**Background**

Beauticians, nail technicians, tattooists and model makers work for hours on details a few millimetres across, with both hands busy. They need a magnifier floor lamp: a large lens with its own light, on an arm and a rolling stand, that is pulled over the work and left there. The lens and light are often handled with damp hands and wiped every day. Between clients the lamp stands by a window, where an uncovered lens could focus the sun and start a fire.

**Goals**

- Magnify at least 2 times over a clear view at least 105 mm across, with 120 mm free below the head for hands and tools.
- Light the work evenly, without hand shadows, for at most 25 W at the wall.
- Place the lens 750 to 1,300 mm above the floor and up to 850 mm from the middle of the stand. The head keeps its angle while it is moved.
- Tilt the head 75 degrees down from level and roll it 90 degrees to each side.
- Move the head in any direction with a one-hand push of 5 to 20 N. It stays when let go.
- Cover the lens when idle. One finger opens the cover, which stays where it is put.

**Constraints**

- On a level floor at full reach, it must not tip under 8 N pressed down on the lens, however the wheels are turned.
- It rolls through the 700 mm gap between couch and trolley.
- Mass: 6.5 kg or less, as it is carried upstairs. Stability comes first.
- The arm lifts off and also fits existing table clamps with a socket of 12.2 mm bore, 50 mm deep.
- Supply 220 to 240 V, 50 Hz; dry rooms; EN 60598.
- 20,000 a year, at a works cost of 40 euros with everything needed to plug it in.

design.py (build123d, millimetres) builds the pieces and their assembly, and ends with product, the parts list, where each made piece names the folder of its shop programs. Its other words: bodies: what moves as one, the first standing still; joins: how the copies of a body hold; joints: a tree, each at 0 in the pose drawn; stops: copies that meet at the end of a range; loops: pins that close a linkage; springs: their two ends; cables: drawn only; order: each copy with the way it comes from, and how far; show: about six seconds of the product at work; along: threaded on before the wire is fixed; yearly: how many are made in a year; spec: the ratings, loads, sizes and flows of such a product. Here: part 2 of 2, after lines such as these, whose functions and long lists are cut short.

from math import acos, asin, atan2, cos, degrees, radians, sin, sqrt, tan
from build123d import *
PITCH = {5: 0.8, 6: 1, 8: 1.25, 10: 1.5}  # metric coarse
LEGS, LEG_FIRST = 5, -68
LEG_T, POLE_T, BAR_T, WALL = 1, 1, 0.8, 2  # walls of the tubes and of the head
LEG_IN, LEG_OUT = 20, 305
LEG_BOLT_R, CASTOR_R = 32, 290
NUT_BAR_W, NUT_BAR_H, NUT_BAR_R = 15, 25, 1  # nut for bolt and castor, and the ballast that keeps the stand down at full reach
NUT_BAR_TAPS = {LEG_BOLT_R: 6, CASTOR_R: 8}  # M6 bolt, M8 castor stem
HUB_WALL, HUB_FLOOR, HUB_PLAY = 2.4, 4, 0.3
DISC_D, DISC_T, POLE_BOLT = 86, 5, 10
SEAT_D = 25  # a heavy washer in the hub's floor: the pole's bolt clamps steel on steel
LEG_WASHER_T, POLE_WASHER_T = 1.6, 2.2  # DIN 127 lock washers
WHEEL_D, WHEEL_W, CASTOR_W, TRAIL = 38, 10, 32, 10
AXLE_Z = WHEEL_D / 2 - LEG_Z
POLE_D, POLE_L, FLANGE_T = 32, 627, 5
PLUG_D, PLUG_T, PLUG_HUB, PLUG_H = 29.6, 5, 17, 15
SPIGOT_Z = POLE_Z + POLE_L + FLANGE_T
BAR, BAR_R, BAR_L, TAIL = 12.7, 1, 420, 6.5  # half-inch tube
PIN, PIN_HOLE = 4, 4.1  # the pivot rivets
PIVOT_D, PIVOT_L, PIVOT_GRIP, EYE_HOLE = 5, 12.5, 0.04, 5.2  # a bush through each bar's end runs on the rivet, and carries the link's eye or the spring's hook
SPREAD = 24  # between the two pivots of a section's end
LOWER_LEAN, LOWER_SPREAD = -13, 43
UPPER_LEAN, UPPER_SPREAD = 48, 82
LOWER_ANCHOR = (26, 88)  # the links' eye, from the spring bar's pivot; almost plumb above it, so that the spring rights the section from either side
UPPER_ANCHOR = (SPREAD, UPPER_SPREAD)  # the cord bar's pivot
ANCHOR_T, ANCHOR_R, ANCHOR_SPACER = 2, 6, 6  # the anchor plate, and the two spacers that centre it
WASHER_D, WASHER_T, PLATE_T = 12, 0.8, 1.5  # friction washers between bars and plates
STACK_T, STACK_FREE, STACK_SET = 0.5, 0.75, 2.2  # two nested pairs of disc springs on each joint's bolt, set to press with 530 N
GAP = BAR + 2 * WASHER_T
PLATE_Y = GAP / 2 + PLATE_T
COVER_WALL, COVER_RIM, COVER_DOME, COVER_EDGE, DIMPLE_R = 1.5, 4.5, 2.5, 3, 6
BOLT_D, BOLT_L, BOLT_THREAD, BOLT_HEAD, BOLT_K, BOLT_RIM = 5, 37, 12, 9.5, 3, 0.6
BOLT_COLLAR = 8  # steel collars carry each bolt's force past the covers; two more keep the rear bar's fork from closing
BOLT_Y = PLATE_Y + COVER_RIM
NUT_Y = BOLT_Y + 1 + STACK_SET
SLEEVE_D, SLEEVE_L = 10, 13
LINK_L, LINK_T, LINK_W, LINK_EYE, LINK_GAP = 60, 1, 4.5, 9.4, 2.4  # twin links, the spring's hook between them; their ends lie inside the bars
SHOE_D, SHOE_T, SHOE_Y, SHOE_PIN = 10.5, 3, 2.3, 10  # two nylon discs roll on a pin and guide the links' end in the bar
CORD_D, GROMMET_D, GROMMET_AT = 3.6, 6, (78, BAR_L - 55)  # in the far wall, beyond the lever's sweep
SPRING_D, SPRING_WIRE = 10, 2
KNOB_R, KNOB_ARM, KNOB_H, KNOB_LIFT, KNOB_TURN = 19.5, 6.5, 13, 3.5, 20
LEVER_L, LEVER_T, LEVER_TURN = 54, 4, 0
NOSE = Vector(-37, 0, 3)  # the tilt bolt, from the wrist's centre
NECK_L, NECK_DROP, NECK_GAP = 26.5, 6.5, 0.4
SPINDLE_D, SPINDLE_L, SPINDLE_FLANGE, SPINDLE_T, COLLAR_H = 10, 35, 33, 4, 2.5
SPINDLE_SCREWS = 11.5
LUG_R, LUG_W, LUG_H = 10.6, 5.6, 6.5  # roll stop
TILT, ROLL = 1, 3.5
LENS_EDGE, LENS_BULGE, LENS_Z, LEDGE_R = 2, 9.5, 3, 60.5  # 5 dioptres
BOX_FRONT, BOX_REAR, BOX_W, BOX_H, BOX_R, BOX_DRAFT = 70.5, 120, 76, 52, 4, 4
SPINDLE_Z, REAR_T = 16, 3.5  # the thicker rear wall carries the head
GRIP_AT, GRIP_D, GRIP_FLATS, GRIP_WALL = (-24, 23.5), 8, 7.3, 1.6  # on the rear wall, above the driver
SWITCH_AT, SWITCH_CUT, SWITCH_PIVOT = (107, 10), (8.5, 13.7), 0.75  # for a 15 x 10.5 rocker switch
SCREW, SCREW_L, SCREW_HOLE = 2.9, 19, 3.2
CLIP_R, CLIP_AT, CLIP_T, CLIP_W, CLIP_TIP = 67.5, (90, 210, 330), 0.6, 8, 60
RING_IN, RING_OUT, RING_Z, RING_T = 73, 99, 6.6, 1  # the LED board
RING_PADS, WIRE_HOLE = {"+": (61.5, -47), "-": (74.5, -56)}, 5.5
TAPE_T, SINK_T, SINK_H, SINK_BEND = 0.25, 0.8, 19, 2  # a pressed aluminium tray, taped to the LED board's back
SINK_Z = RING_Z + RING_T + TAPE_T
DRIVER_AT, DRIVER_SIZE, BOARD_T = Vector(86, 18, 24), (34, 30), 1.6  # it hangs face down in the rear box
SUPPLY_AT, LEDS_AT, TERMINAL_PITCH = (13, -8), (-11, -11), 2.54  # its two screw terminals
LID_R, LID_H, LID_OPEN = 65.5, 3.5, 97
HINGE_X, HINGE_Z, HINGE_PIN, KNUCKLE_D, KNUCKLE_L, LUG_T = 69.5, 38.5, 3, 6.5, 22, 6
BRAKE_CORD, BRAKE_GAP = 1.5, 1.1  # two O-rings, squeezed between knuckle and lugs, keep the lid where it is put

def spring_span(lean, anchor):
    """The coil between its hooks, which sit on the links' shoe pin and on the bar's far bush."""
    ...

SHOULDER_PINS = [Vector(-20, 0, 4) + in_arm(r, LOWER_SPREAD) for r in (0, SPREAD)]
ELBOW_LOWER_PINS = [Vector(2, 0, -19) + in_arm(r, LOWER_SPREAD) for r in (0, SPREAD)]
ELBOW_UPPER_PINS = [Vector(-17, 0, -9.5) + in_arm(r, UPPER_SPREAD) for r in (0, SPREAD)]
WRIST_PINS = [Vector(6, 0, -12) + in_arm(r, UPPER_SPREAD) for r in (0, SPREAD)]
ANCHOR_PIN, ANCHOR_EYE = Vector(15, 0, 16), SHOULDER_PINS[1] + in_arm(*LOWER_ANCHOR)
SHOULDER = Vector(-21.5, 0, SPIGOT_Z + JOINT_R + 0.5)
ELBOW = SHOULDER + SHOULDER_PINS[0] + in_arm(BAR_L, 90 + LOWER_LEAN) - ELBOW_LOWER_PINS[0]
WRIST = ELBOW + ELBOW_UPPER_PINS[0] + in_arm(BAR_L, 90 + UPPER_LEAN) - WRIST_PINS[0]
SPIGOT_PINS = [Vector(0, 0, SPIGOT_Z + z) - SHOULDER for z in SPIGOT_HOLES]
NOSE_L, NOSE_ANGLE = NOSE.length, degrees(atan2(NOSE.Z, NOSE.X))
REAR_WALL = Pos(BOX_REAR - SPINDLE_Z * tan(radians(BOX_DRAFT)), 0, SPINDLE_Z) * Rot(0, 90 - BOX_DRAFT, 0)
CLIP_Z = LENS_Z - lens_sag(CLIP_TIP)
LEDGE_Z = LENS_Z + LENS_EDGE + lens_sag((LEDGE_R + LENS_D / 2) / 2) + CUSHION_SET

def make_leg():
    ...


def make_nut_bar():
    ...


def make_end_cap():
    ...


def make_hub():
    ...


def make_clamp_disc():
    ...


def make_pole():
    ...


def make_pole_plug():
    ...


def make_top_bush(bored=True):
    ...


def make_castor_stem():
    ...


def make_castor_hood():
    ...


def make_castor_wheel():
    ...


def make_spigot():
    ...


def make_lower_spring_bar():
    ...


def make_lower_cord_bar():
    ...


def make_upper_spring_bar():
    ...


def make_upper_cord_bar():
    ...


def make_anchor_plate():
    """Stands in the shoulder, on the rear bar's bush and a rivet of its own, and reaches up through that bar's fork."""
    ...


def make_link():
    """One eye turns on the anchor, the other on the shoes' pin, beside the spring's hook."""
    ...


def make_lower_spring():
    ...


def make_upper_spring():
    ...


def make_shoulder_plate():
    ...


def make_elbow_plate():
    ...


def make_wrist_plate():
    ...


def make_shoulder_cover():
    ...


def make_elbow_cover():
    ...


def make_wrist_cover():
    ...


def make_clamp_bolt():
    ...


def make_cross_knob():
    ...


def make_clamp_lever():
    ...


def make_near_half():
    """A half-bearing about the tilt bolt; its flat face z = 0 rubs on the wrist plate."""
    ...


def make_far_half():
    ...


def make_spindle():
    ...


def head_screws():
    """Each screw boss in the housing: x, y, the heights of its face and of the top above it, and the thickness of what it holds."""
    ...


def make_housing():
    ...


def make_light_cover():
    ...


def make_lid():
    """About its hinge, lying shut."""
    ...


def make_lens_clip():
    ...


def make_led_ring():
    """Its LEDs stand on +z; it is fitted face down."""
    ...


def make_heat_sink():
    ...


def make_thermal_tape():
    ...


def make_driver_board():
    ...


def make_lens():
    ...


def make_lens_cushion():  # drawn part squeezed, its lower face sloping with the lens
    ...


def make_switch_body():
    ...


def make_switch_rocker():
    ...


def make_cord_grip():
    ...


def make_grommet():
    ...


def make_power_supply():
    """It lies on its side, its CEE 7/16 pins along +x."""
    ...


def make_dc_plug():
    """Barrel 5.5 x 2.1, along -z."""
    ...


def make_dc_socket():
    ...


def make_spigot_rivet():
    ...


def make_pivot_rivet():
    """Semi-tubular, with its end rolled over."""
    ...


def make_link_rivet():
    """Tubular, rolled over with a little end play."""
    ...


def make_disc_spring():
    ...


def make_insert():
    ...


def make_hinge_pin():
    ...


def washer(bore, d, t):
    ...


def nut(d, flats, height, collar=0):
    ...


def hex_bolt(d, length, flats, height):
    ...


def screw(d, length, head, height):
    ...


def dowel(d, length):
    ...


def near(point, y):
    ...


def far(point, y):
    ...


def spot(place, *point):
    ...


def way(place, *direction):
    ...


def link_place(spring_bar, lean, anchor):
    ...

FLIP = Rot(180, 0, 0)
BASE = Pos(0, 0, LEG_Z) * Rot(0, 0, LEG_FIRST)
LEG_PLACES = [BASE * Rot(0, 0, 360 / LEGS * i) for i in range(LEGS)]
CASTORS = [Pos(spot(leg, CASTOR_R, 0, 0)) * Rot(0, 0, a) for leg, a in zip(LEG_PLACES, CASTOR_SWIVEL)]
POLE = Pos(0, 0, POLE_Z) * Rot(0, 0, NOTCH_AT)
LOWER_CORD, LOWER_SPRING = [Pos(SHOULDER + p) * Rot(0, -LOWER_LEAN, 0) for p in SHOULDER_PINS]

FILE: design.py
UPPER_SPRING, UPPER_CORD = [Pos(ELBOW + p) * Rot(0, -UPPER_LEAN, 0) for p in ELBOW_UPPER_PINS]
LINKS = [link_place(LOWER_SPRING, LOWER_LEAN, LOWER_ANCHOR), link_place(UPPER_SPRING, UPPER_LEAN, UPPER_ANCHOR)]

SHOES = [link * Pos(LINK_L, 0, -SHOE_PIN / 2) for link in LINKS]
PIVOTS = [SHOULDER + p for p in SHOULDER_PINS] + [ELBOW + p for p in ELBOW_LOWER_PINS + ELBOW_UPPER_PINS] + [WRIST + p for p in WRIST_PINS]
JOINTS = [SHOULDER, ELBOW, WRIST]
STACK = [Pos(0, 0, STACK_SET / 2) * Rot(turn, 0, 0) * Pos(0, 0, z) for turn, z in ((180, STACK_T), (180, 0), (0, 0), (0, STACK_T))]
TILT_AT = WRIST + NOSE
NECK = Pos(TILT_AT) * Rot(0, TILT, 0)
SPINDLE = NECK * Pos(-NECK_L, 0, -NECK_DROP) * Rot(0, 90, 0) * Rot(0, 0, -ROLL)
HEAD = SPINDLE * REAR_WALL.inverse()
HINGE = HEAD * Pos(HINGE_X, 0, HINGE_Z)
SWITCH = HEAD * Pos(*SWITCH_AT, BOX_H) * Rot(0, 0, 90)
LED_RING = HEAD * Pos(0, 0, RING_Z + RING_T) * FLIP
DRIVER = HEAD * Pos(DRIVER_AT) * FLIP
GRIP = SPINDLE * Pos(*GRIP_AT, GRIP_WALL - REAR_T)
KNOB = near(TILT_AT, BOLT_Y + 1) * Rot(0, 0, KNOB_TURN)
LEVER = far(ELBOW, NUT_Y + 1) * Rot(0, 0, -90 - LEVER_TURN)
SUPPLY = Rot(0, 0, 64) * Pos(800, 0, 24)  # on the floor behind the pole
SOCKET = Rot(0, 0, 64) * Pos(480, 0, 5) * Rot(0, 90, 0)  # a tug on the lead parts plug and socket here
NOSE_TURN = Rot(0, 0, NOSE_ANGLE)

if __name__ == "__main__":
    leg, nut_bar, end_cap = make_leg(), make_nut_bar(), make_end_cap()
    stem, hood, wheel = make_castor_stem(), make_castor_hood(), make_castor_wheel()
    shoulder_plate, elbow_plate, wrist_plate = make_shoulder_plate(), make_elbow_plate(), make_wrist_plate()
    shoulder_cover, elbow_cover, wrist_cover = make_shoulder_cover(), make_elbow_cover(), make_wrist_cover()
    link, grommet, clip = make_link(), make_grommet(), make_lens_clip()
    pivot_rivet, spigot_rivet, disc_spring = make_pivot_rivet(), make_spigot_rivet(), make_disc_spring()
    clamp_bolt, insert = make_clamp_bolt(), make_insert()
    leg_bolt, head_screw, neck_screw = hex_bolt(6, 16, 10, 4), screw(SCREW, SCREW_L, 5.5, 2.4), screw(4, 16, 7.6, 2.2)
    friction_washer, bolt_washer, neck_washer = washer(4.2, WASHER_D, WASHER_T), washer(5.3, 10, 1), washer(4.3, 12, 1)
    bush, spacer, collar = washer(PIN_HOLE, PIVOT_D + PIVOT_GRIP, PIVOT_L), washer(4.3, 8, ANCHOR_SPACER), washer(5.3, BOLT_COLLAR, COVER_RIM)
    lock_nut, neck_nut, leg_washer = nut(5, 8, 4.7, 1.5), nut(4, 7, 3.2, 1.8), washer(6.1, 11.8, LEG_WASHER_T)
    shoe_pin, shoe, o_ring = dowel(PIN, SHOE_PIN), washer(4.2, SHOE_D, SHOE_T), Torus((HINGE_PIN + BRAKE_CORD) / 2, BRAKE_CORD / 2)
    neck_screws = [SPINDLE * Pos(0, s * SPINDLE_SCREWS) for s in (-1, 1)]
    assembly = Compound(children=[
        BASE * make_hub(),  # Hub-1
        *[p * leg for p in LEG_PLACES],  # Leg
        *[p * Pos(0, 0, LEG_T + NUT_BAR_H / 2) * nut_bar for p in LEG_PLACES],  # Nut bar
        *[p * Location(Plane.YZ.offset(LEG_OUT)) * end_cap for p in LEG_PLACES],  # End cap
        *[p * stem for p in CASTORS],  # Castor stem
        *[p * hood for p in CASTORS],  # Castor hood
        *[p * Pos(TRAIL, 0, AXLE_Z) * Rot(a, 0, 0) * wheel for p in CASTORS for a in (90, -90)],  # Castor wheel
        BASE * Pos(0, 0, -DISC_T) * make_clamp_disc(),  # Clamp disc-1
        *[p * Pos(LEG_BOLT_R, 0, -DISC_T) * FLIP * leg_washer for p in LEG_PLACES],  # Leg washer
        *[p * Pos(LEG_BOLT_R, 0, -DISC_T - LEG_WASHER_T) * FLIP * leg_bolt for p in LEG_PLACES],  # Leg bolt
        BASE * Pos(0, 0, -DISC_T) * FLIP * washer(10.2, 18.1, POLE_WASHER_T),  # Pole washer-1
        BASE * Pos(0, 0, -DISC_T - POLE_WASHER_T) * FLIP * hex_bolt(POLE_BOLT, 25, 16, 6.4),  # Pole bolt-1
        BASE * washer(10.5, SEAT_D, HUB_FLOOR),  # Pole seat-1
        POLE * make_pole(),  # Pole-1
        POLE * make_pole_plug(),  # Pole plug-1
        POLE * Pos(0, 0, POLE_L) * make_top_bush(),  # Top bush-1
        Pos(0, 0, SPIGOT_Z) * make_spigot(),  # Spigot-1
        *[near(SHOULDER, y) * shoulder_plate for y in (GAP / 2, -PLATE_Y)],  # Shoulder plate
        *[near(ELBOW, y) * elbow_plate for y in (GAP / 2, -PLATE_Y)],  # Elbow plate
        *[near(WRIST, y) * NOSE_TURN * wrist_plate for y in (GAP / 2, -PLATE_Y)],  # Wrist plate
        LOWER_CORD * make_lower_cord_bar(),  # Lower cord bar-1
        LOWER_SPRING * make_lower_spring_bar(),  # Lower spring bar-1
        UPPER_SPRING * make_upper_spring_bar(),  # Upper spring bar-1
        UPPER_CORD * make_upper_cord_bar(),  # Upper cord bar-1
        *[p * far((0, 0, z), BAR / 2) * grommet for p in (LOWER_CORD, UPPER_CORD) for z in GROMMET_AT],  # Grommet
        *[near(p, -PIVOT_L / 2) * bush for p in PIVOTS],  # Pivot bush
        near(SHOULDER, -ANCHOR_T / 2) * make_anchor_plate(),  # Anchor plate-1
        *[side(SHOULDER + ANCHOR_PIN, ANCHOR_T / 2) * spacer for side in (near, far)],  # Anchor spacer
        *[p * Pos(0, 0, z) * link for p in LINKS for z in (-LINK_GAP / 2 - LINK_T, LINK_GAP / 2)],  # Link

        LINKS[0] * make_link_rivet(),  # Link rivet-1
        LINKS[1] * Pos(0, 0, -SPRING_WIRE / 2) * washer(EYE_HOLE, 9, SPRING_WIRE),  # Link spacer-1
        *[p * shoe_pin for p in SHOES],  # Shoe pin
        *[p * Pos(0, 0, z) * shoe for p in SHOES for z in (SHOE_PIN / 2 - SHOE_Y - SHOE_T, SHOE_PIN / 2 + SHOE_Y)],  # Shoe
        LOWER_SPRING * Pos(0, 0, spring_span(LOWER_LEAN, LOWER_ANCHOR)[0]) * make_lower_spring(),  # Lower spring-1
        UPPER_SPRING * Pos(0, 0, spring_span(UPPER_LEAN, UPPER_ANCHOR)[0]) * make_upper_spring(),  # Upper spring-1
        *[side(p, BAR / 2) * friction_washer for side in (near, far) for p in PIVOTS],  # Friction washer
        *[near(p, PLATE_Y) * pivot_rivet for p in [*PIVOTS, SHOULDER + ANCHOR_PIN]],  # Pivot rivet
        *[near(SHOULDER + p, PLATE_Y) * spigot_rivet for p in SPIGOT_PINS],  # Spigot rivet
        near(SHOULDER, -SLEEVE_L / 2) * washer(5.3, SLEEVE_D, SLEEVE_L),  # Stop sleeve-1
        *[p * shoulder_cover for p in (near(SHOULDER, PLATE_Y), far(SHOULDER, PLATE_Y) * Rot(0, 0, 90))],  # Shoulder cover
        *[side(ELBOW, PLATE_Y) * elbow_cover for side in (near, far)],  # Elbow cover
        *[p * wrist_cover for p in (near(WRIST, PLATE_Y) * NOSE_TURN, far(WRIST, PLATE_Y) * NOSE_TURN.inverse())],  # Wrist cover
        *[p * clamp_bolt for p in (near(SHOULDER, BOLT_Y), near(ELBOW, BOLT_Y), near(WRIST, BOLT_Y) * NOSE_TURN, far(TILT_AT, BOLT_Y) * NOSE_TURN.inverse())],  # Clamp bolt
        *[p * collar for p in (*[far(p, PLATE_Y) for p in JOINTS], near(TILT_AT, PLATE_Y), near(PIVOTS[1], ANCHOR_T / 2), far(PIVOTS[1], ANCHOR_T / 2))],  # Clamp collar
        *[p * bolt_washer for p in (*[far(p, BOLT_Y) for p in JOINTS], near(TILT_AT, BOLT_Y), far(ELBOW, NUT_Y))],  # Bolt washer
        *[far(p, BOLT_Y + 1) * layer * disc_spring for layer in STACK for p in JOINTS],  # Disc spring
        *[far(p, NUT_Y) * lock_nut for p in (SHOULDER, WRIST)],  # Lock nut
        *[p * FLIP * insert for p in (LEVER, KNOB)],  # Insert
        LEVER * make_clamp_lever(),  # Clamp lever-1
        KNOB * make_cross_knob(),  # Cross knob-1
        NECK * near(Vector(), GAP / 2) * make_near_half(),  # Near half-bearing-1
        NECK * near(Vector(), -GAP / 2) * make_far_half(),  # Far half-bearing-1
        SPINDLE * make_spindle(),  # Spindle-1
        *[p * Pos(0, 0, SPINDLE_T) * neck_screw for p in neck_screws],  # Neck screw
        *[p * FLIP * Pos(0, 0, REAR_T) * neck_washer for p in neck_screws],  # Neck washer
        *[p * FLIP * Pos(0, 0, REAR_T + 1) * neck_nut for p in neck_screws],  # Neck nut
        HEAD * make_housing(),  # Housing-1
        HEAD * Pos(0, 0, LEDGE_Z) * make_lens_cushion(),  # Lens cushion-1
        HEAD * Pos(0, 0, LENS_Z) * make_lens(),  # Lens-1

        *[HEAD * Rot(0, 0, a) * Pos(CLIP_R, 0, CLIP_Z - CLIP_T) * clip for a in CLIP_AT],  # Lens clip
        LED_RING * make_led_ring(),  # LED ring-1
        HEAD * Pos(0, 0, SINK_Z - TAPE_T) * make_thermal_tape(),  # Thermal tape-1
        HEAD * Pos(0, 0, SINK_Z) * make_heat_sink(),  # Heat sink-1
        DRIVER * make_driver_board(),  # Driver board-1
        HEAD * make_light_cover(),  # Light cover-1
        *[HEAD * Pos(x, y, face - t) * FLIP * head_screw for x, y, face, _, t in head_screws()],  # Head screw
        HINGE * Rot(0, LID_OPEN, 0) * make_lid(),  # Lid-1
        HINGE * near(Vector(), 0) * make_hinge_pin(),  # Hinge pin-1
        *[HINGE * side(Vector(), (KNUCKLE_L + BRAKE_GAP) / 2) * o_ring for side in (near, far)],  # Lid brake
        SWITCH * make_switch_body(),  # Switch body-1
        SWITCH * Pos(0, 0, SWITCH_PIVOT) * Rot(0, -11, 0) * make_switch_rocker(),  # Switch rocker-1
        GRIP * make_cord_grip(),  # Cord grip-1
        SOCKET * make_dc_socket(),  # DC socket-1
        SOCKET * make_dc_plug(),  # DC plug-1
        SUPPLY * make_power_supply(),  # Power supply-1
    ])


def made(folder, material, finish, **more):
    return {"folder": folder, "material": material, "finish": finish, **more}


def bought(name, material, finish, grams, **more):
    return {"bought": name, "material": material, "finish": finish, "grams": grams, **more}


def thread(male, d, pitch, start, end):
    return {"male": male, "d": d, "pitch": pitch, "from": start, "to": end}


def some(name, *numbers):
    return [f"{name}-{n}" for n in numbers]


def pivots(*numbers):
    return some("Pivot rivet", *numbers) + some("Friction washer", *numbers, *[n + len(PIVOTS) for n in numbers])


def pinch(n):
    """The bolt of a joint, with its collar, washer and disc springs."""
    return [f"Clamp bolt-{n}", f"Clamp collar-{n}", f"Bolt washer-{n}", *some("Disc spring", *range(n, 13, 3))]


def hinge(name, on, moves, at, axis=(0, -1, 0), **more):
    return {"name": name, "type": "hinge", "on": on, "moves": moves, "at": list(at), "axis": list(axis), **more}


def hand_nut(name, on, place):
    """Lever or knob on its bolt, from the drawn setting until it comes off."""
    turns = (BOLT_L - BOLT_Y - abs(place.position.Y)) / PITCH[BOLT_D] + 1
    return {**hinge(name, on, name, place.position, way(place, 0, 0, 1)), "type": "screw", "pitch": PITCH[BOLT_D], "range": [0, 360 * turns], "comes_out": True}


def put(copies, direction=None, travel=40, **more):
    step = {"put": [copies] if isinstance(copies, str) else copies, **more}
    return {**step, "from": list(direction), "travel": travel} if direction else step


def run(body, place, point, direction):
    return [body, spot(place, *point), way(place, *direction)]


def in_bar(body, place):
    """In by one grommet, along the bar and out by the other."""
    enter, leave = GROMMET_AT
    return [*[run(body, place, (0, y, enter), NEAR) for y in (BAR, BAR / 4)], run(body, place, (0, -2, enter + 8), Z),
            run(body, place, (0, -2, leave - 8), Z), *[run(body, place, (0, y, leave), FAR) for y in (BAR / 4, BAR)]]


def terminal(at, outward, pole):
    """A wire in one of the driver's screw terminals."""
    x, y = outward
    return run("head", DRIVER * Pos(*at, BOARD_T + 2), (-y * pole * TERMINAL_PITCH, x * pole * TERMINAL_PITCH, 0), (x, y, 0))


def core(colour, *through):
    return {"d": 1.4, "finish": f"{colour} plastic", "through": list(through)}


FIVE = range(1, LEGS + 1)
Z, DOWNWARD, NEAR, FAR = [0, 0, 1], [0, 0, -1], [0, -1, 0], [0, 1, 0]
BACK, BELOW = way(SPINDLE, 0, 0, 1), way(HEAD, 0, 0, -1)
SECTIONS = [("lower", LINKS[0], LOWER_SPRING), ("upper", LINKS[1], UPPER_SPRING)]
SHUT = degrees(acos(BAR / SPREAD))  # the two bars meet this far from their widest
FULL_LEAN = degrees(acos((BAR + SLEEVE_D) / 2 / SHOULDER_PINS[0].length) + atan2(SHOULDER_PINS[0].Z, SHOULDER_PINS[0].X)) - 180
REACH = [LOWER_SPREAD - SHUT - LOWER_LEAN, FULL_LEAN - LOWER_LEAN]
DIP = [UPPER_SPREAD - SHUT - UPPER_LEAN, UPPER_SPREAD + SHUT - UPPER_LEAN]
ROLL_STOP = 180 - degrees(asin((GAP + LUG_W) / (2 * LUG_R + LUG_W)))
TILT_RANGE, LID_STOP = [-102, 93.5], 112.8
CASTOR = "twin-wheel castor 38 with brake pedal, M8 x 15 stem with locking patch, 25 kg"
ROCKER = "snap-in rocker switch 15 x 10.5, 1-pole, 250 V 3 A"
BOLT_THREADS = [thread(True, BOLT_D, PITCH[BOLT_D], [0, 0, -BOLT_L], [0, 0, BOLT_THREAD - BOLT_L])]
WHITE, WHITE_PAINT, BLACK = "#f2f2f2 plastic", "#f0f0ee paint", "black plastic"

product = {
    "name": "Magnifier floor lamp",
    "yearly": 20000,
    "pieces": {
        "Hub": made("hub", "PA6-GF30", BLACK),
        "Leg": made("leg", "steel DC01", WHITE_PAINT),
        "Nut bar": made("nut_bar", "mild steel S235", "zinc steel",
                        threads=[thread(False, d, PITCH[d], [x, 0, -NUT_BAR_H / 2], [x, 0, NUT_BAR_H / 2]) for x, d in NUT_BAR_TAPS.items()]),
        "End cap": made("end_cap", "PP", BLACK),
        "Clamp disc": made("clamp_disc", "mild steel S235", "zinc steel"),
        "Pole": made("pole", "mild steel S235", WHITE_PAINT),
        "Pole plug": made("pole_plug", "cold-heading steel C10C", WHITE_PAINT, threads=[thread(False, POLE_BOLT, PITCH[POLE_BOLT], [0, 0, 0], [0, 0, PLUG_H])]),
        "Top bush": made("top_bush", "PA6", BLACK),
        "Spigot": made("spigot", "cold-heading steel C10C", "zinc steel"),
        "Shoulder plate": made("shoulder_plate", "spring steel", "zinc steel"),
        "Elbow plate": made("elbow_plate", "spring steel", "zinc steel"),
        "Wrist plate": made("wrist_plate", "spring steel", "zinc steel"),
        "Anchor plate": made("anchor_plate", "mild steel S235", "zinc steel"),
        "Lower cord bar": made("lower_cord_bar", "mild steel S235", WHITE_PAINT),
        "Lower spring bar": made("lower_spring_bar", "mild steel S235", WHITE_PAINT),
        "Upper spring bar": made("upper_spring_bar", "mild steel S235", WHITE_PAINT),
        "Upper cord bar": made("upper_cord_bar", "mild steel S235", WHITE_PAINT),
        "Link": made("link", "spring steel", "zinc steel"),
        "Lower spring": made("lower_spring", "spring steel", "blackened steel"),
        "Upper spring": made("upper_spring", "spring steel", "blackened steel"),
        "Shoulder cover": made("shoulder_cover", "ABS", WHITE),
        "Elbow cover": made("elbow_cover", "ABS", WHITE),
        "Wrist cover": made("wrist_cover", "ABS", WHITE),
        "Clamp bolt": made("clamp_bolt", "cold-heading steel C10C", "nickel", threads=BOLT_THREADS),
        "Clamp lever": made("clamp_lever", "PA6-GF30", BLACK),
        "Cross knob": made("cross_knob", "ABS", WHITE),
        "Near half-bearing": made("near_half", "PA6-GF30", BLACK),
        "Far half-bearing": made("far_half", "PA6-GF30", BLACK),
        "Spindle": made("spindle", "zinc", "black paint"),
        "Housing": made("housing", "ABS V0", WHITE),
        "Lens clip": made("lens_clip", "stainless spring steel 301", "stainless steel"),
        "LED ring": made("led_ring", "FR4", "white plastic"),
        "Heat sink": made("heat_sink", "aluminium 3003-H14", "black anodised aluminium"),
        "Driver board": made("driver_board", "FR4", "green plastic"),
        "Light cover": made("light_cover", "PC V0", "frosted clear"),
        "Lid": made("lid", "ABS", WHITE),
        "Castor stem": bought(CASTOR, "steel", "blackened steel", 15, threads=[thread(True, 8, 1.25, [0, 0, 0], [0, 0, 15])]),
        "Castor hood": bought(CASTOR, "pa6", BLACK, 20),
        "Castor wheel": bought(CASTOR, "pa6", BLACK, 9),
        "Lens": bought("magnifier lens 125 mm, biconvex, 5 dioptres, crown glass", "glass", "clear glass", 355),
        "Lens cushion": bought("self-adhesive foam ring 121 x 125 x 2", "foam", "white foam", 0.1),
        "Switch body": bought(ROCKER, "pa66", BLACK, 1.4),
        "Switch rocker": bought(ROCKER, "pa66", BLACK, 0.5),
        "Thermal tape": bought("thermal pad, die-cut double-sided adhesive ring 146 x 196 x 0.25, 1 W/mK", "silicone", "white rubber", 5.5),
        "Cord grip": bought("snap-in cord grip (strain relief) for round cord 3.6, hole 8 x 7.3", "pa6", BLACK, 0.54),
        "Grommet": bought("rubber grommet for a 6 mm hole, 6 x 4, 0.8 mm panel", "rubber", "white rubber", 0.2),
        "Power supply": bought("plug-in power supply 230 V to 24 V, 1 A, 24 W, class II, 1.5 m lead", "abs", BLACK, 125),
        "DC plug": bought("DC plug 5.5 x 2.1, moulded on the power supply's lead", "pvc", BLACK, 4),
        "DC socket": bought("in-line DC socket 5.5 x 2.1, moulded on 2.5 m of round cord 3.6, 2 x 0.5 mm2", "pvc", BLACK, 5),
        "Friction washer": bought("phenolic fibre friction washer 4.2 x 12 x 0.8", "phenolic laminate", "grey plastic", 0.11),
        "Shoe": bought("nylon spacer 4.2 x 10.5 x 3", "pa6", WHITE, 0.25),
        "Link spacer": bought("nylon spacer 5.2 x 9 x 2", "pa6", WHITE, 0.1),
        "Anchor spacer": bought("round spacer M4 x 6, bore 4.3, outside 8, nylon", "pa6", WHITE, 0.25),
        "Shoe pin": {"bought": "ISO2338 4x10"},
        "Stop sleeve": bought("round steel spacer M5 x 13, bore 5.3, outside 10", "zinc steel", "zinc steel", 5.8),
        "Pivot bush": bought("split steel spacer M4 x 12.5, bore 4.1, for a 5 mm hole, hardened, greased", "spring steel", "blackened steel", 0.6),
        "Clamp collar": bought("round steel spacer M5 x 4.5, bore 5.3, outside 8", "zinc steel", "zinc steel", 1),
        "Disc spring": bought("disc spring DIN 2093 A, 10 x 5.2 x 0.5, 325 N", "spring steel 51CrV4", "blackened steel", 0.22, flexible=True),
        "Pivot rivet": bought("semi-tubular rivet 4 x 20, oval head, steel, grips 17.3", "zinc steel", "zinc steel", 2, set=True),  # rolled snug; the bolts give the friction
        "Link rivet": bought("tubular rivet 5 x 0.5 x 8, DIN 7340, steel", "zinc steel", "zinc steel", 0.5, set=True),
        "Pole seat": bought("heavy washer DIN 7349 M10, 10.5 x 25 x 4", "zinc steel", "zinc steel", 12.7),
        "Leg washer": bought("spring lock washer M6, DIN 127 B, 6.1 x 11.8 x 1.6", "zinc steel", "zinc steel", 0.9),
        "Pole washer": bought("spring lock washer M10, DIN 127 B, 10.2 x 18.1 x 2.2", "zinc steel", "zinc steel", 2.6),
        "Neck washer": bought("large or penny washer ISO7093 M4, 12 x 1, zinc steel", "zinc steel", "zinc steel", 0.8),
        "Hinge pin": bought("knurled hinge pin 3 x 36, steel", "zinc steel", "zinc steel", 2),
        "Leg bolt": {"bought": "ISO4017 M6x16"},
        "Pole bolt": {"bought": "ISO4017 M10x25"},
        "Spigot rivet": {"bought": "RIVET 4x17.3"},
        "Bolt washer": {"bought": "ISO7089 M5"},
        "Lock nut": {"bought": "ISO7040 M5"},  # set half a turn past touch, and taken up when the washers wear
        "Insert": {"bought": "INSERT M5x7"},
        "Neck screw": {"bought": "ISO7380 M4x16"},
        "Neck nut": {"bought": "ISO10511 M4"},
        "Head screw": {"bought": "TAPPING 2.9x19"},
        "Lid brake": {"bought": "ORING 3x1.5"},
    },
    "bodies": {
        "base": ["Hub-1"],
        **{f"castor {i}": [f"Castor hood-{i}"] for i in FIVE},
        **{f"wheel {i}": [f"Castor wheel-{i}"] for i in range(1, 2 * LEGS + 1)},
        "shoulder": ["Spigot-1", "Stop sleeve-1", "Anchor plate-1", "Pivot rivet-9", "Lock nut-1", *some("Anchor spacer", 1, 2), *some("Shoulder plate", 1, 2),
                     *some("Shoulder cover", 1, 2), *some("Spigot rivet", 1, 2), *pivots(1, 2), *pinch(1)],
        "lower cord bar": ["Lower cord bar-1", *some("Pivot bush", 1, 3), *some("Grommet", 1, 2)],
        "lower spring bar": ["Lower spring bar-1", "Lower spring-1", *some("Pivot bush", 2, 4), *some("Clamp collar", 5, 6)],
        "lower link": [*some("Link", 1, 2), "Link rivet-1", "Shoe pin-1", *some("Shoe", 1, 2)],
        "elbow": ["Bolt washer-5", *some("Elbow plate", 1, 2), *some("Elbow cover", 1, 2), *pivots(3, 4, 5, 6), *pinch(2)],
        "lever": ["Clamp lever-1", "Insert-1"],
        "upper spring bar": ["Upper spring bar-1", "Upper spring-1", *some("Pivot bush", 5, 7)],
        "upper cord bar": ["Upper cord bar-1", *some("Pivot bush", 6, 8), *some("Grommet", 3, 4)],
        "upper link": [*some("Link", 3, 4), "Link spacer-1", "Shoe pin-2", *some("Shoe", 3, 4)],
        "wrist": ["Clamp bolt-4", "Clamp collar-4", "Bolt washer-4", "Lock nut-2", *some("Wrist plate", 1, 2), *some("Wrist cover", 1, 2), *pivots(7, 8), *pinch(3)],
        "knob": ["Cross knob-1", "Insert-2"],
        "neck": ["Near half-bearing-1", "Far half-bearing-1"],
        "head": ["Housing-1", "Spindle-1", "Lens-1", "Lens cushion-1", "LED ring-1", "Thermal tape-1", "Heat sink-1", "Driver board-1", "Light cover-1",
                 "Hinge pin-1", *some("Lid brake", 1, 2), "Switch body-1", "Cord grip-1",
                 *some("Neck screw", 1, 2), *some("Neck washer", 1, 2), *some("Neck nut", 1, 2), *some("Lens clip", 1, 2, 3), *some("Head screw", *range(1, 15))],
        "lid": ["Lid-1"],
        "rocker": ["Switch rocker-1"],
    },
    "joins": [
        ["Pole plug-1", "Pole-1", "weld"],  # TIG round the plug's rim, dressed flush
        ["Top bush-1", "Pole-1", "snap"],
        *[[f"End cap-{i}", f"Leg-{i}", "press"] for i in FIVE],
        ["Insert-1", "Clamp lever-1", "press"],  # pressed in hot, so that the plastic fills its knurl
        ["Insert-2", "Cross knob-1", "press"],  # likewise
        ["Lens cushion-1", "Housing-1", "glue"],
        ["Hinge pin-1", "Housing-1", "press"],
        ["Switch body-1", "Housing-1", "snap"],
        ["Cord grip-1", "Housing-1", "snap"],
        *[["Thermal tape-1", other, "glue"] for other in ("LED ring-1", "Heat sink-1")],
        ["DC plug-1", "DC socket-1", "press"],
        *[[f"Grommet-{i}", f"{name} cord bar-1", "snap"] for i, name in enumerate(["Lower", "Lower", "Upper", "Upper"], 1)],
        *[[f"Pivot bush-{i}", f"{name} bar-1", "press"] for i, name in enumerate(2 * ["Lower cord", "Lower spring"] + 2 * ["Upper spring", "Upper cord"], 1)],
    ],

    "joints": [
        *[hinge(f"castor {i}", "base", f"castor {i}", p.position, Z) for i, p in zip(FIVE, CASTORS)],
        *[hinge(f"wheel {2 * i - k}", f"castor {i}", f"wheel {2 * i - k}", spot(p, TRAIL, 0, AXLE_Z), way(p, 0, 1, 0)) for i, p in zip(FIVE, CASTORS) for k in (1, 0)],
        hinge("swivel", "base", "shoulder", (0, 0, SPIGOT_Z), Z, lifts_off=True),
        hinge("reach", "shoulder", "lower spring bar", PIVOTS[1], range=REACH, holds_by=["Friction washer-2", "Lower spring bar-1"]),  # one of a section's eight washers
        hinge("lower cord bar", "shoulder", "lower cord bar", PIVOTS[0]),
        hinge("lower link", "shoulder", "lower link", SHOULDER + ANCHOR_EYE),
        hinge("elbow", "lower spring bar", "elbow", PIVOTS[3]),
        hand_nut("lever", "elbow", LEVER),
        hinge("dip", "elbow", "upper spring bar", PIVOTS[4], range=DIP, holds_by=["Friction washer-5", "Upper spring bar-1"]),  # likewise
        hinge("upper cord bar", "elbow", "upper cord bar", PIVOTS[5]),
        hinge("upper link", "elbow", "upper link", PIVOTS[5]),
        hinge("wrist", "upper spring bar", "wrist", PIVOTS[6]),
        hand_nut("knob", "wrist", KNOB),
        hinge("tilt", "wrist", "neck", TILT_AT, range=TILT_RANGE, after={"lid": -LID_OPEN}, holds_by=["Near half-bearing-1", "Wrist plate-1"]),
        hinge("roll", "neck", "head", SPINDLE.position, way(SPINDLE, 0, 0, 1), range=[ROLL - ROLL_STOP, ROLL + ROLL_STOP], holds_by=["Near half-bearing-1", "Spindle-1"]),
        hinge("lid", "head", "lid", HINGE.position, way(HEAD, 0, 1, 0), range=[-LID_OPEN, LID_STOP - LID_OPEN], holds_by=["Lid brake-1", "Lid-1"]),
        hinge("switch", "head", "rocker", spot(SWITCH, 0, 0, SWITCH_PIVOT), way(SWITCH, 0, 1, 0), range=[0, 22], holds_by=["Switch rocker-1", "Switch body-1"]),
    ],
    "loops": [
        {"between": ["lower cord bar", "elbow"], "at": list(PIVOTS[2]), "axis": FAR},
        {"between": ["upper cord bar", "wrist"], "at": list(PIVOTS[7]), "axis": FAR},
        *[{"between": [f"{name} spring bar", f"{name} link"], "type": "slot", "at": spot(link, LINK_L, 0, 0), "axis": FAR, "along": way(tube, 0, 0, 1)}
          for name, link, tube in SECTIONS],
    ],
    "stops": [
        {"joint": "reach", "at": REACH[0], "between": ["Lower cord bar-1", "Lower spring bar-1"]},
        {"joint": "reach", "at": REACH[1], "between": ["Lower cord bar-1", "Stop sleeve-1"]},
        *[{"joint": "dip", "at": end, "between": ["Upper spring bar-1", "Upper cord bar-1"]} for end in DIP],
        {"joint": "tilt", "at": TILT_RANGE[0], "between": ["Housing-1", "Wrist plate-1"]},
        {"joint": "tilt", "at": TILT_RANGE[1], "between": ["Spindle-1", "Wrist plate-1"]},
        {"joint": "roll", "at": ROLL - ROLL_STOP, "between": ["Spindle-1", "Near half-bearing-1"]},
        {"joint": "roll", "at": ROLL + ROLL_STOP, "between": ["Spindle-1", "Far half-bearing-1"]},
        *[{"joint": "lid", "at": end - LID_OPEN, "between": ["Lid-1", "Housing-1"]} for end in (0, LID_STOP)],
    ],
    "springs": [{"copy": f"{name.title()} spring-1", "from": [f"{name} link", spot(link, LINK_L, 0, 0)],
                 "to": [f"{name} spring bar", spot(tube, 0, 0, BAR_L)]} for name, link, tube in SECTIONS],
    "cables": [
        {"d": CORD_D, "finish": "black rubber", "through": [run("base", SUPPLY, (-90, 0, 0), (-1, 0, 0)), run("base", SOCKET, (0, 0, 22), DOWNWARD)]},
        {"d": CORD_D, "finish": "black rubber", "through": [
            run("base", SOCKET, (0, 0, -30), DOWNWARD), run("base", SOCKET, (3, 0, -345), DOWNWARD), run("base", SOCKET, (-60, 0, -420), (-1, 0, 0)),
            run("base", SOCKET, (-400, 0, -455), (-1, 0, 0)), run("shoulder", Pos(SHOULDER), (34, 32, -25), Z), run("shoulder", Pos(SHOULDER), (22, 40, 40), (-0.3, 0, 1)),
            *in_bar("lower cord bar", LOWER_CORD), run("elbow", Pos(ELBOW), (8, 40, -55), (0.3, 0.3, 1)), run("elbow", Pos(ELBOW), (14, 46, 0), (-0.2, 0, 1)),
            run("elbow", Pos(ELBOW), (-38, 38, 48), (-1, -0.2, 0.8)),
            *in_bar("upper cord bar", UPPER_CORD), run("wrist", Pos(WRIST), (32, 26, 0), (-0.6, 0, 1)), run("wrist", Pos(WRIST), (9, 9, 30), (-1, 0, 0)),
            run("wrist", Pos(WRIST), (-3, 48, 16), (-1, 0.3, -0.3)),
            run("head", GRIP, (0, 0, 6), DOWNWARD), run("head", GRIP, (0, 0, -8), DOWNWARD)]},
        core("red", run("head", GRIP, (0, 0, -8), DOWNWARD), run("head", HEAD, (105, 19, 31), NEAR), run("head", SWITCH, (5, 0, -16), Z)),
        core("red", terminal(SUPPLY_AT, (1, 0), 1), run("head", HEAD, (108, 20, 26), (0, -1, 1)), run("head", SWITCH, (0, 0, -16), Z)),
        core("black", terminal(SUPPLY_AT, (1, 0), 0), run("head", HEAD, (108, 28, 26), Z), run("head", GRIP, (0, 0, -8), Z)),
        *[core(colour, terminal(LEDS_AT, (0, -1), i), run("head", LED_RING, (*RING_PADS[pole], 0), Z)) for i, (pole, colour) in enumerate({"+": "red", "-": "black"}.items())],
    ],
    "order": [
        {"group": "pole", "steps": [put("Pole-1"), put("Pole plug-1", DOWNWARD), put("Top bush-1", Z, 50)]},
        *[{"group": f"leg {i}", "steps": [
            put(f"Leg-{i}"), put(f"Nut bar-{i}", way(p, 1, 0, 0), 300),
            put([f"Castor stem-{i}", f"Castor hood-{i}", *some("Castor wheel", 2 * i - 1, 2 * i)], DOWNWARD), put(f"End cap-{i}", way(p, 1, 0, 0))]}
          for i, p in zip(FIVE, LEG_PLACES)],
        {"group": "stand", "steps": [  # the legs are pushed home against the hub's pads before their bolts are tightened
            put("Hub-1"), *[put(f"@leg {i}", way(p, 1, 0, 0), 50) for i, p in zip(FIVE, LEG_PLACES)], put("Pole seat-1", DOWNWARD),
            put("Clamp disc-1", DOWNWARD), put(some("Leg washer", *FIVE), DOWNWARD), put(some("Leg bolt", *FIVE), DOWNWARD),
            put("@pole", Z, 90), put("Pole washer-1", DOWNWARD), put("Pole bolt-1", DOWNWARD)]},
        *[{"group": f"{name} link", "steps": [
            put(f"Link-{2 * i - 1}"), put(f"Shoe pin-{i}", NEAR), put(f"{name.title()} spring-1", way(tube, 0, 0, 1)), put(("Anchor plate-1", "Link spacer-1")[i - 1], NEAR),
            put(f"Link-{2 * i}", NEAR), put(f"Shoe-{2 * i - 1}", FAR), put(f"Shoe-{2 * i}", NEAR)]} for i, (name, link, tube) in enumerate(SECTIONS, 1)],
        {"group": "lower bars", "steps": [  # each spring is hooked on its bush while it is slack, in sight through the bar's end
            put("@lower link"), put("Link rivet-1", NEAR), put("Lower spring bar-1", way(LOWER_SPRING, 0, 0, 1), BAR_L + 30),
            put("Lower cord bar-1", way(LOWER_CORD, -1, 0, 0)), put(some("Pivot bush", 4, 1, 3), NEAR),
            put(some("Clamp collar", 5, 6), way(LOWER_SPRING, 0, 0, -1)), put("Pivot bush-2", NEAR)]},
        {"group": "upper bars", "steps": [
            put("@upper link"), put("Upper spring bar-1", way(UPPER_SPRING, 0, 0, 1), BAR_L + 30),
            put("Upper cord bar-1", way(UPPER_CORD, 0, 0, 1), 100), put(some("Pivot bush", 7, 5, 8), NEAR), put("Pivot bush-6", NEAR)]},

        {"group": "head", "steps": [
            put("Housing-1"), put("Spindle-1", BACK), put(some("Neck screw", 1, 2), BACK),
            put(some("Neck washer", 1, 2), path=[way(SPINDLE, 0, 0, -9), way(HEAD, 0, 0, -40)]),
            put(some("Neck nut", 1, 2), path=[way(SPINDLE, 0, 0, -8), way(HEAD, 0, 0, -40)]),
            put(["Switch body-1", "Switch rocker-1"], way(HEAD, 0, 0, 1)), put("Driver board-1", BELOW), put(some("Head screw", 8, 9), BELOW),
            put("Lid-1", way(HEAD, -1, 0, 1)), put(some("Lid brake", 1, 2), way(HEAD, -1, 0, 1)), put("Hinge pin-1", way(HEAD, 0, -1, 0), 50),
            put("Near half-bearing-1", NEAR), put("Far half-bearing-1", FAR)]},
        {"group": "light", "steps": [put("Heat sink-1"), put("Thermal tape-1", BELOW), put("LED ring-1", BELOW)]},
        {"group": "lever", "steps": [put("Clamp lever-1"), put("Insert-1", NEAR)]},
        {"group": "knob", "steps": [put("Cross knob-1"), put("Insert-2", FAR)]},
        # The arm is laid up on a jig, whose pins stand in the pivot holes and keep the springs stretched until the rivets push them out.
        put(["Shoulder plate-2", "Elbow plate-2", "Wrist plate-2"]), put([*some("Friction washer", *range(9, 17)), "Anchor spacer-2"], NEAR),
        put("@lower bars", NEAR), put("@upper bars", NEAR), put(["Spigot-1", "Stop sleeve-1", "Anchor spacer-1"], NEAR), put(some("Friction washer", *range(1, 9)), NEAR),
        put(["Shoulder plate-1", "Elbow plate-1", "Wrist plate-1"], NEAR), put(some("Spigot rivet", 1, 2), NEAR), put(some("Pivot rivet", *range(1, 10)), NEAR),
        put(["Shoulder cover-1", "Elbow cover-1", "Wrist cover-1"], NEAR), put(some("Clamp bolt", 1, 2, 3), NEAR, 50),
        put(["Shoulder cover-2", "Elbow cover-2", "Wrist cover-2"], FAR), put(some("Clamp collar", 1, 2, 3), FAR), put(some("Bolt washer", 1, 2, 3), FAR),
        put("@head", way(SPINDLE, 0, 0, -1), 60), put("Clamp bolt-4", FAR, 50), put("Clamp collar-4", NEAR), put("Bolt washer-4", NEAR), put("@knob", NEAR),
        *[put(some("Disc spring", n, n + 1, n + 2), FAR) for n in range(1, 13, 3)], put([*some("Lock nut", 1, 2), "Bolt washer-5"], FAR), put("@lever", FAR),
        # The cord's free end is drawn up through the bars' bare holes with its grommets strung on it, and is wired while the head is still open.
        put("DC socket-1", Z), put(some("Grommet", 1, 2, 3, 4), FAR), put("Cord grip-1", BACK, 15),
        put("Lens cushion-1", BELOW), put("Lens-1", BELOW), put(some("Lens clip", 1, 2, 3), BELOW), put(some("Head screw", 1, 2, 3), BELOW),
        put("@light", BELOW), put(some("Head screw", 4, 5, 6, 7), BELOW), put("Light cover-1", BELOW), put(some("Head screw", *range(10, 15)), BELOW),
        put("@stand", DOWNWARD, 60), put("DC plug-1", way(SOCKET, 0, 0, 1)), put("Power supply-1", Z),
    ],
    "show": [
        {"move": {"switch": 22}, "seconds": 0.4}, {"light": True, "seconds": 0.5},
        {"move": {"reach": 32, "dip": 45, "swivel": 25}, "seconds": 2},
        {"move": {"tilt": -20, "roll": -30}, "seconds": 1},
        {"move": {"reach": 0, "dip": 0, "swivel": 0, "tilt": 0, "roll": 0}, "seconds": 1.6},
        {"move": {"lid": -LID_OPEN}, "seconds": 0.8},
    ],
    "spec": {"volts": 24, "watts": 24, "ip": 20},  # the rating of the plug-in supply; no mains reaches the lamp
}
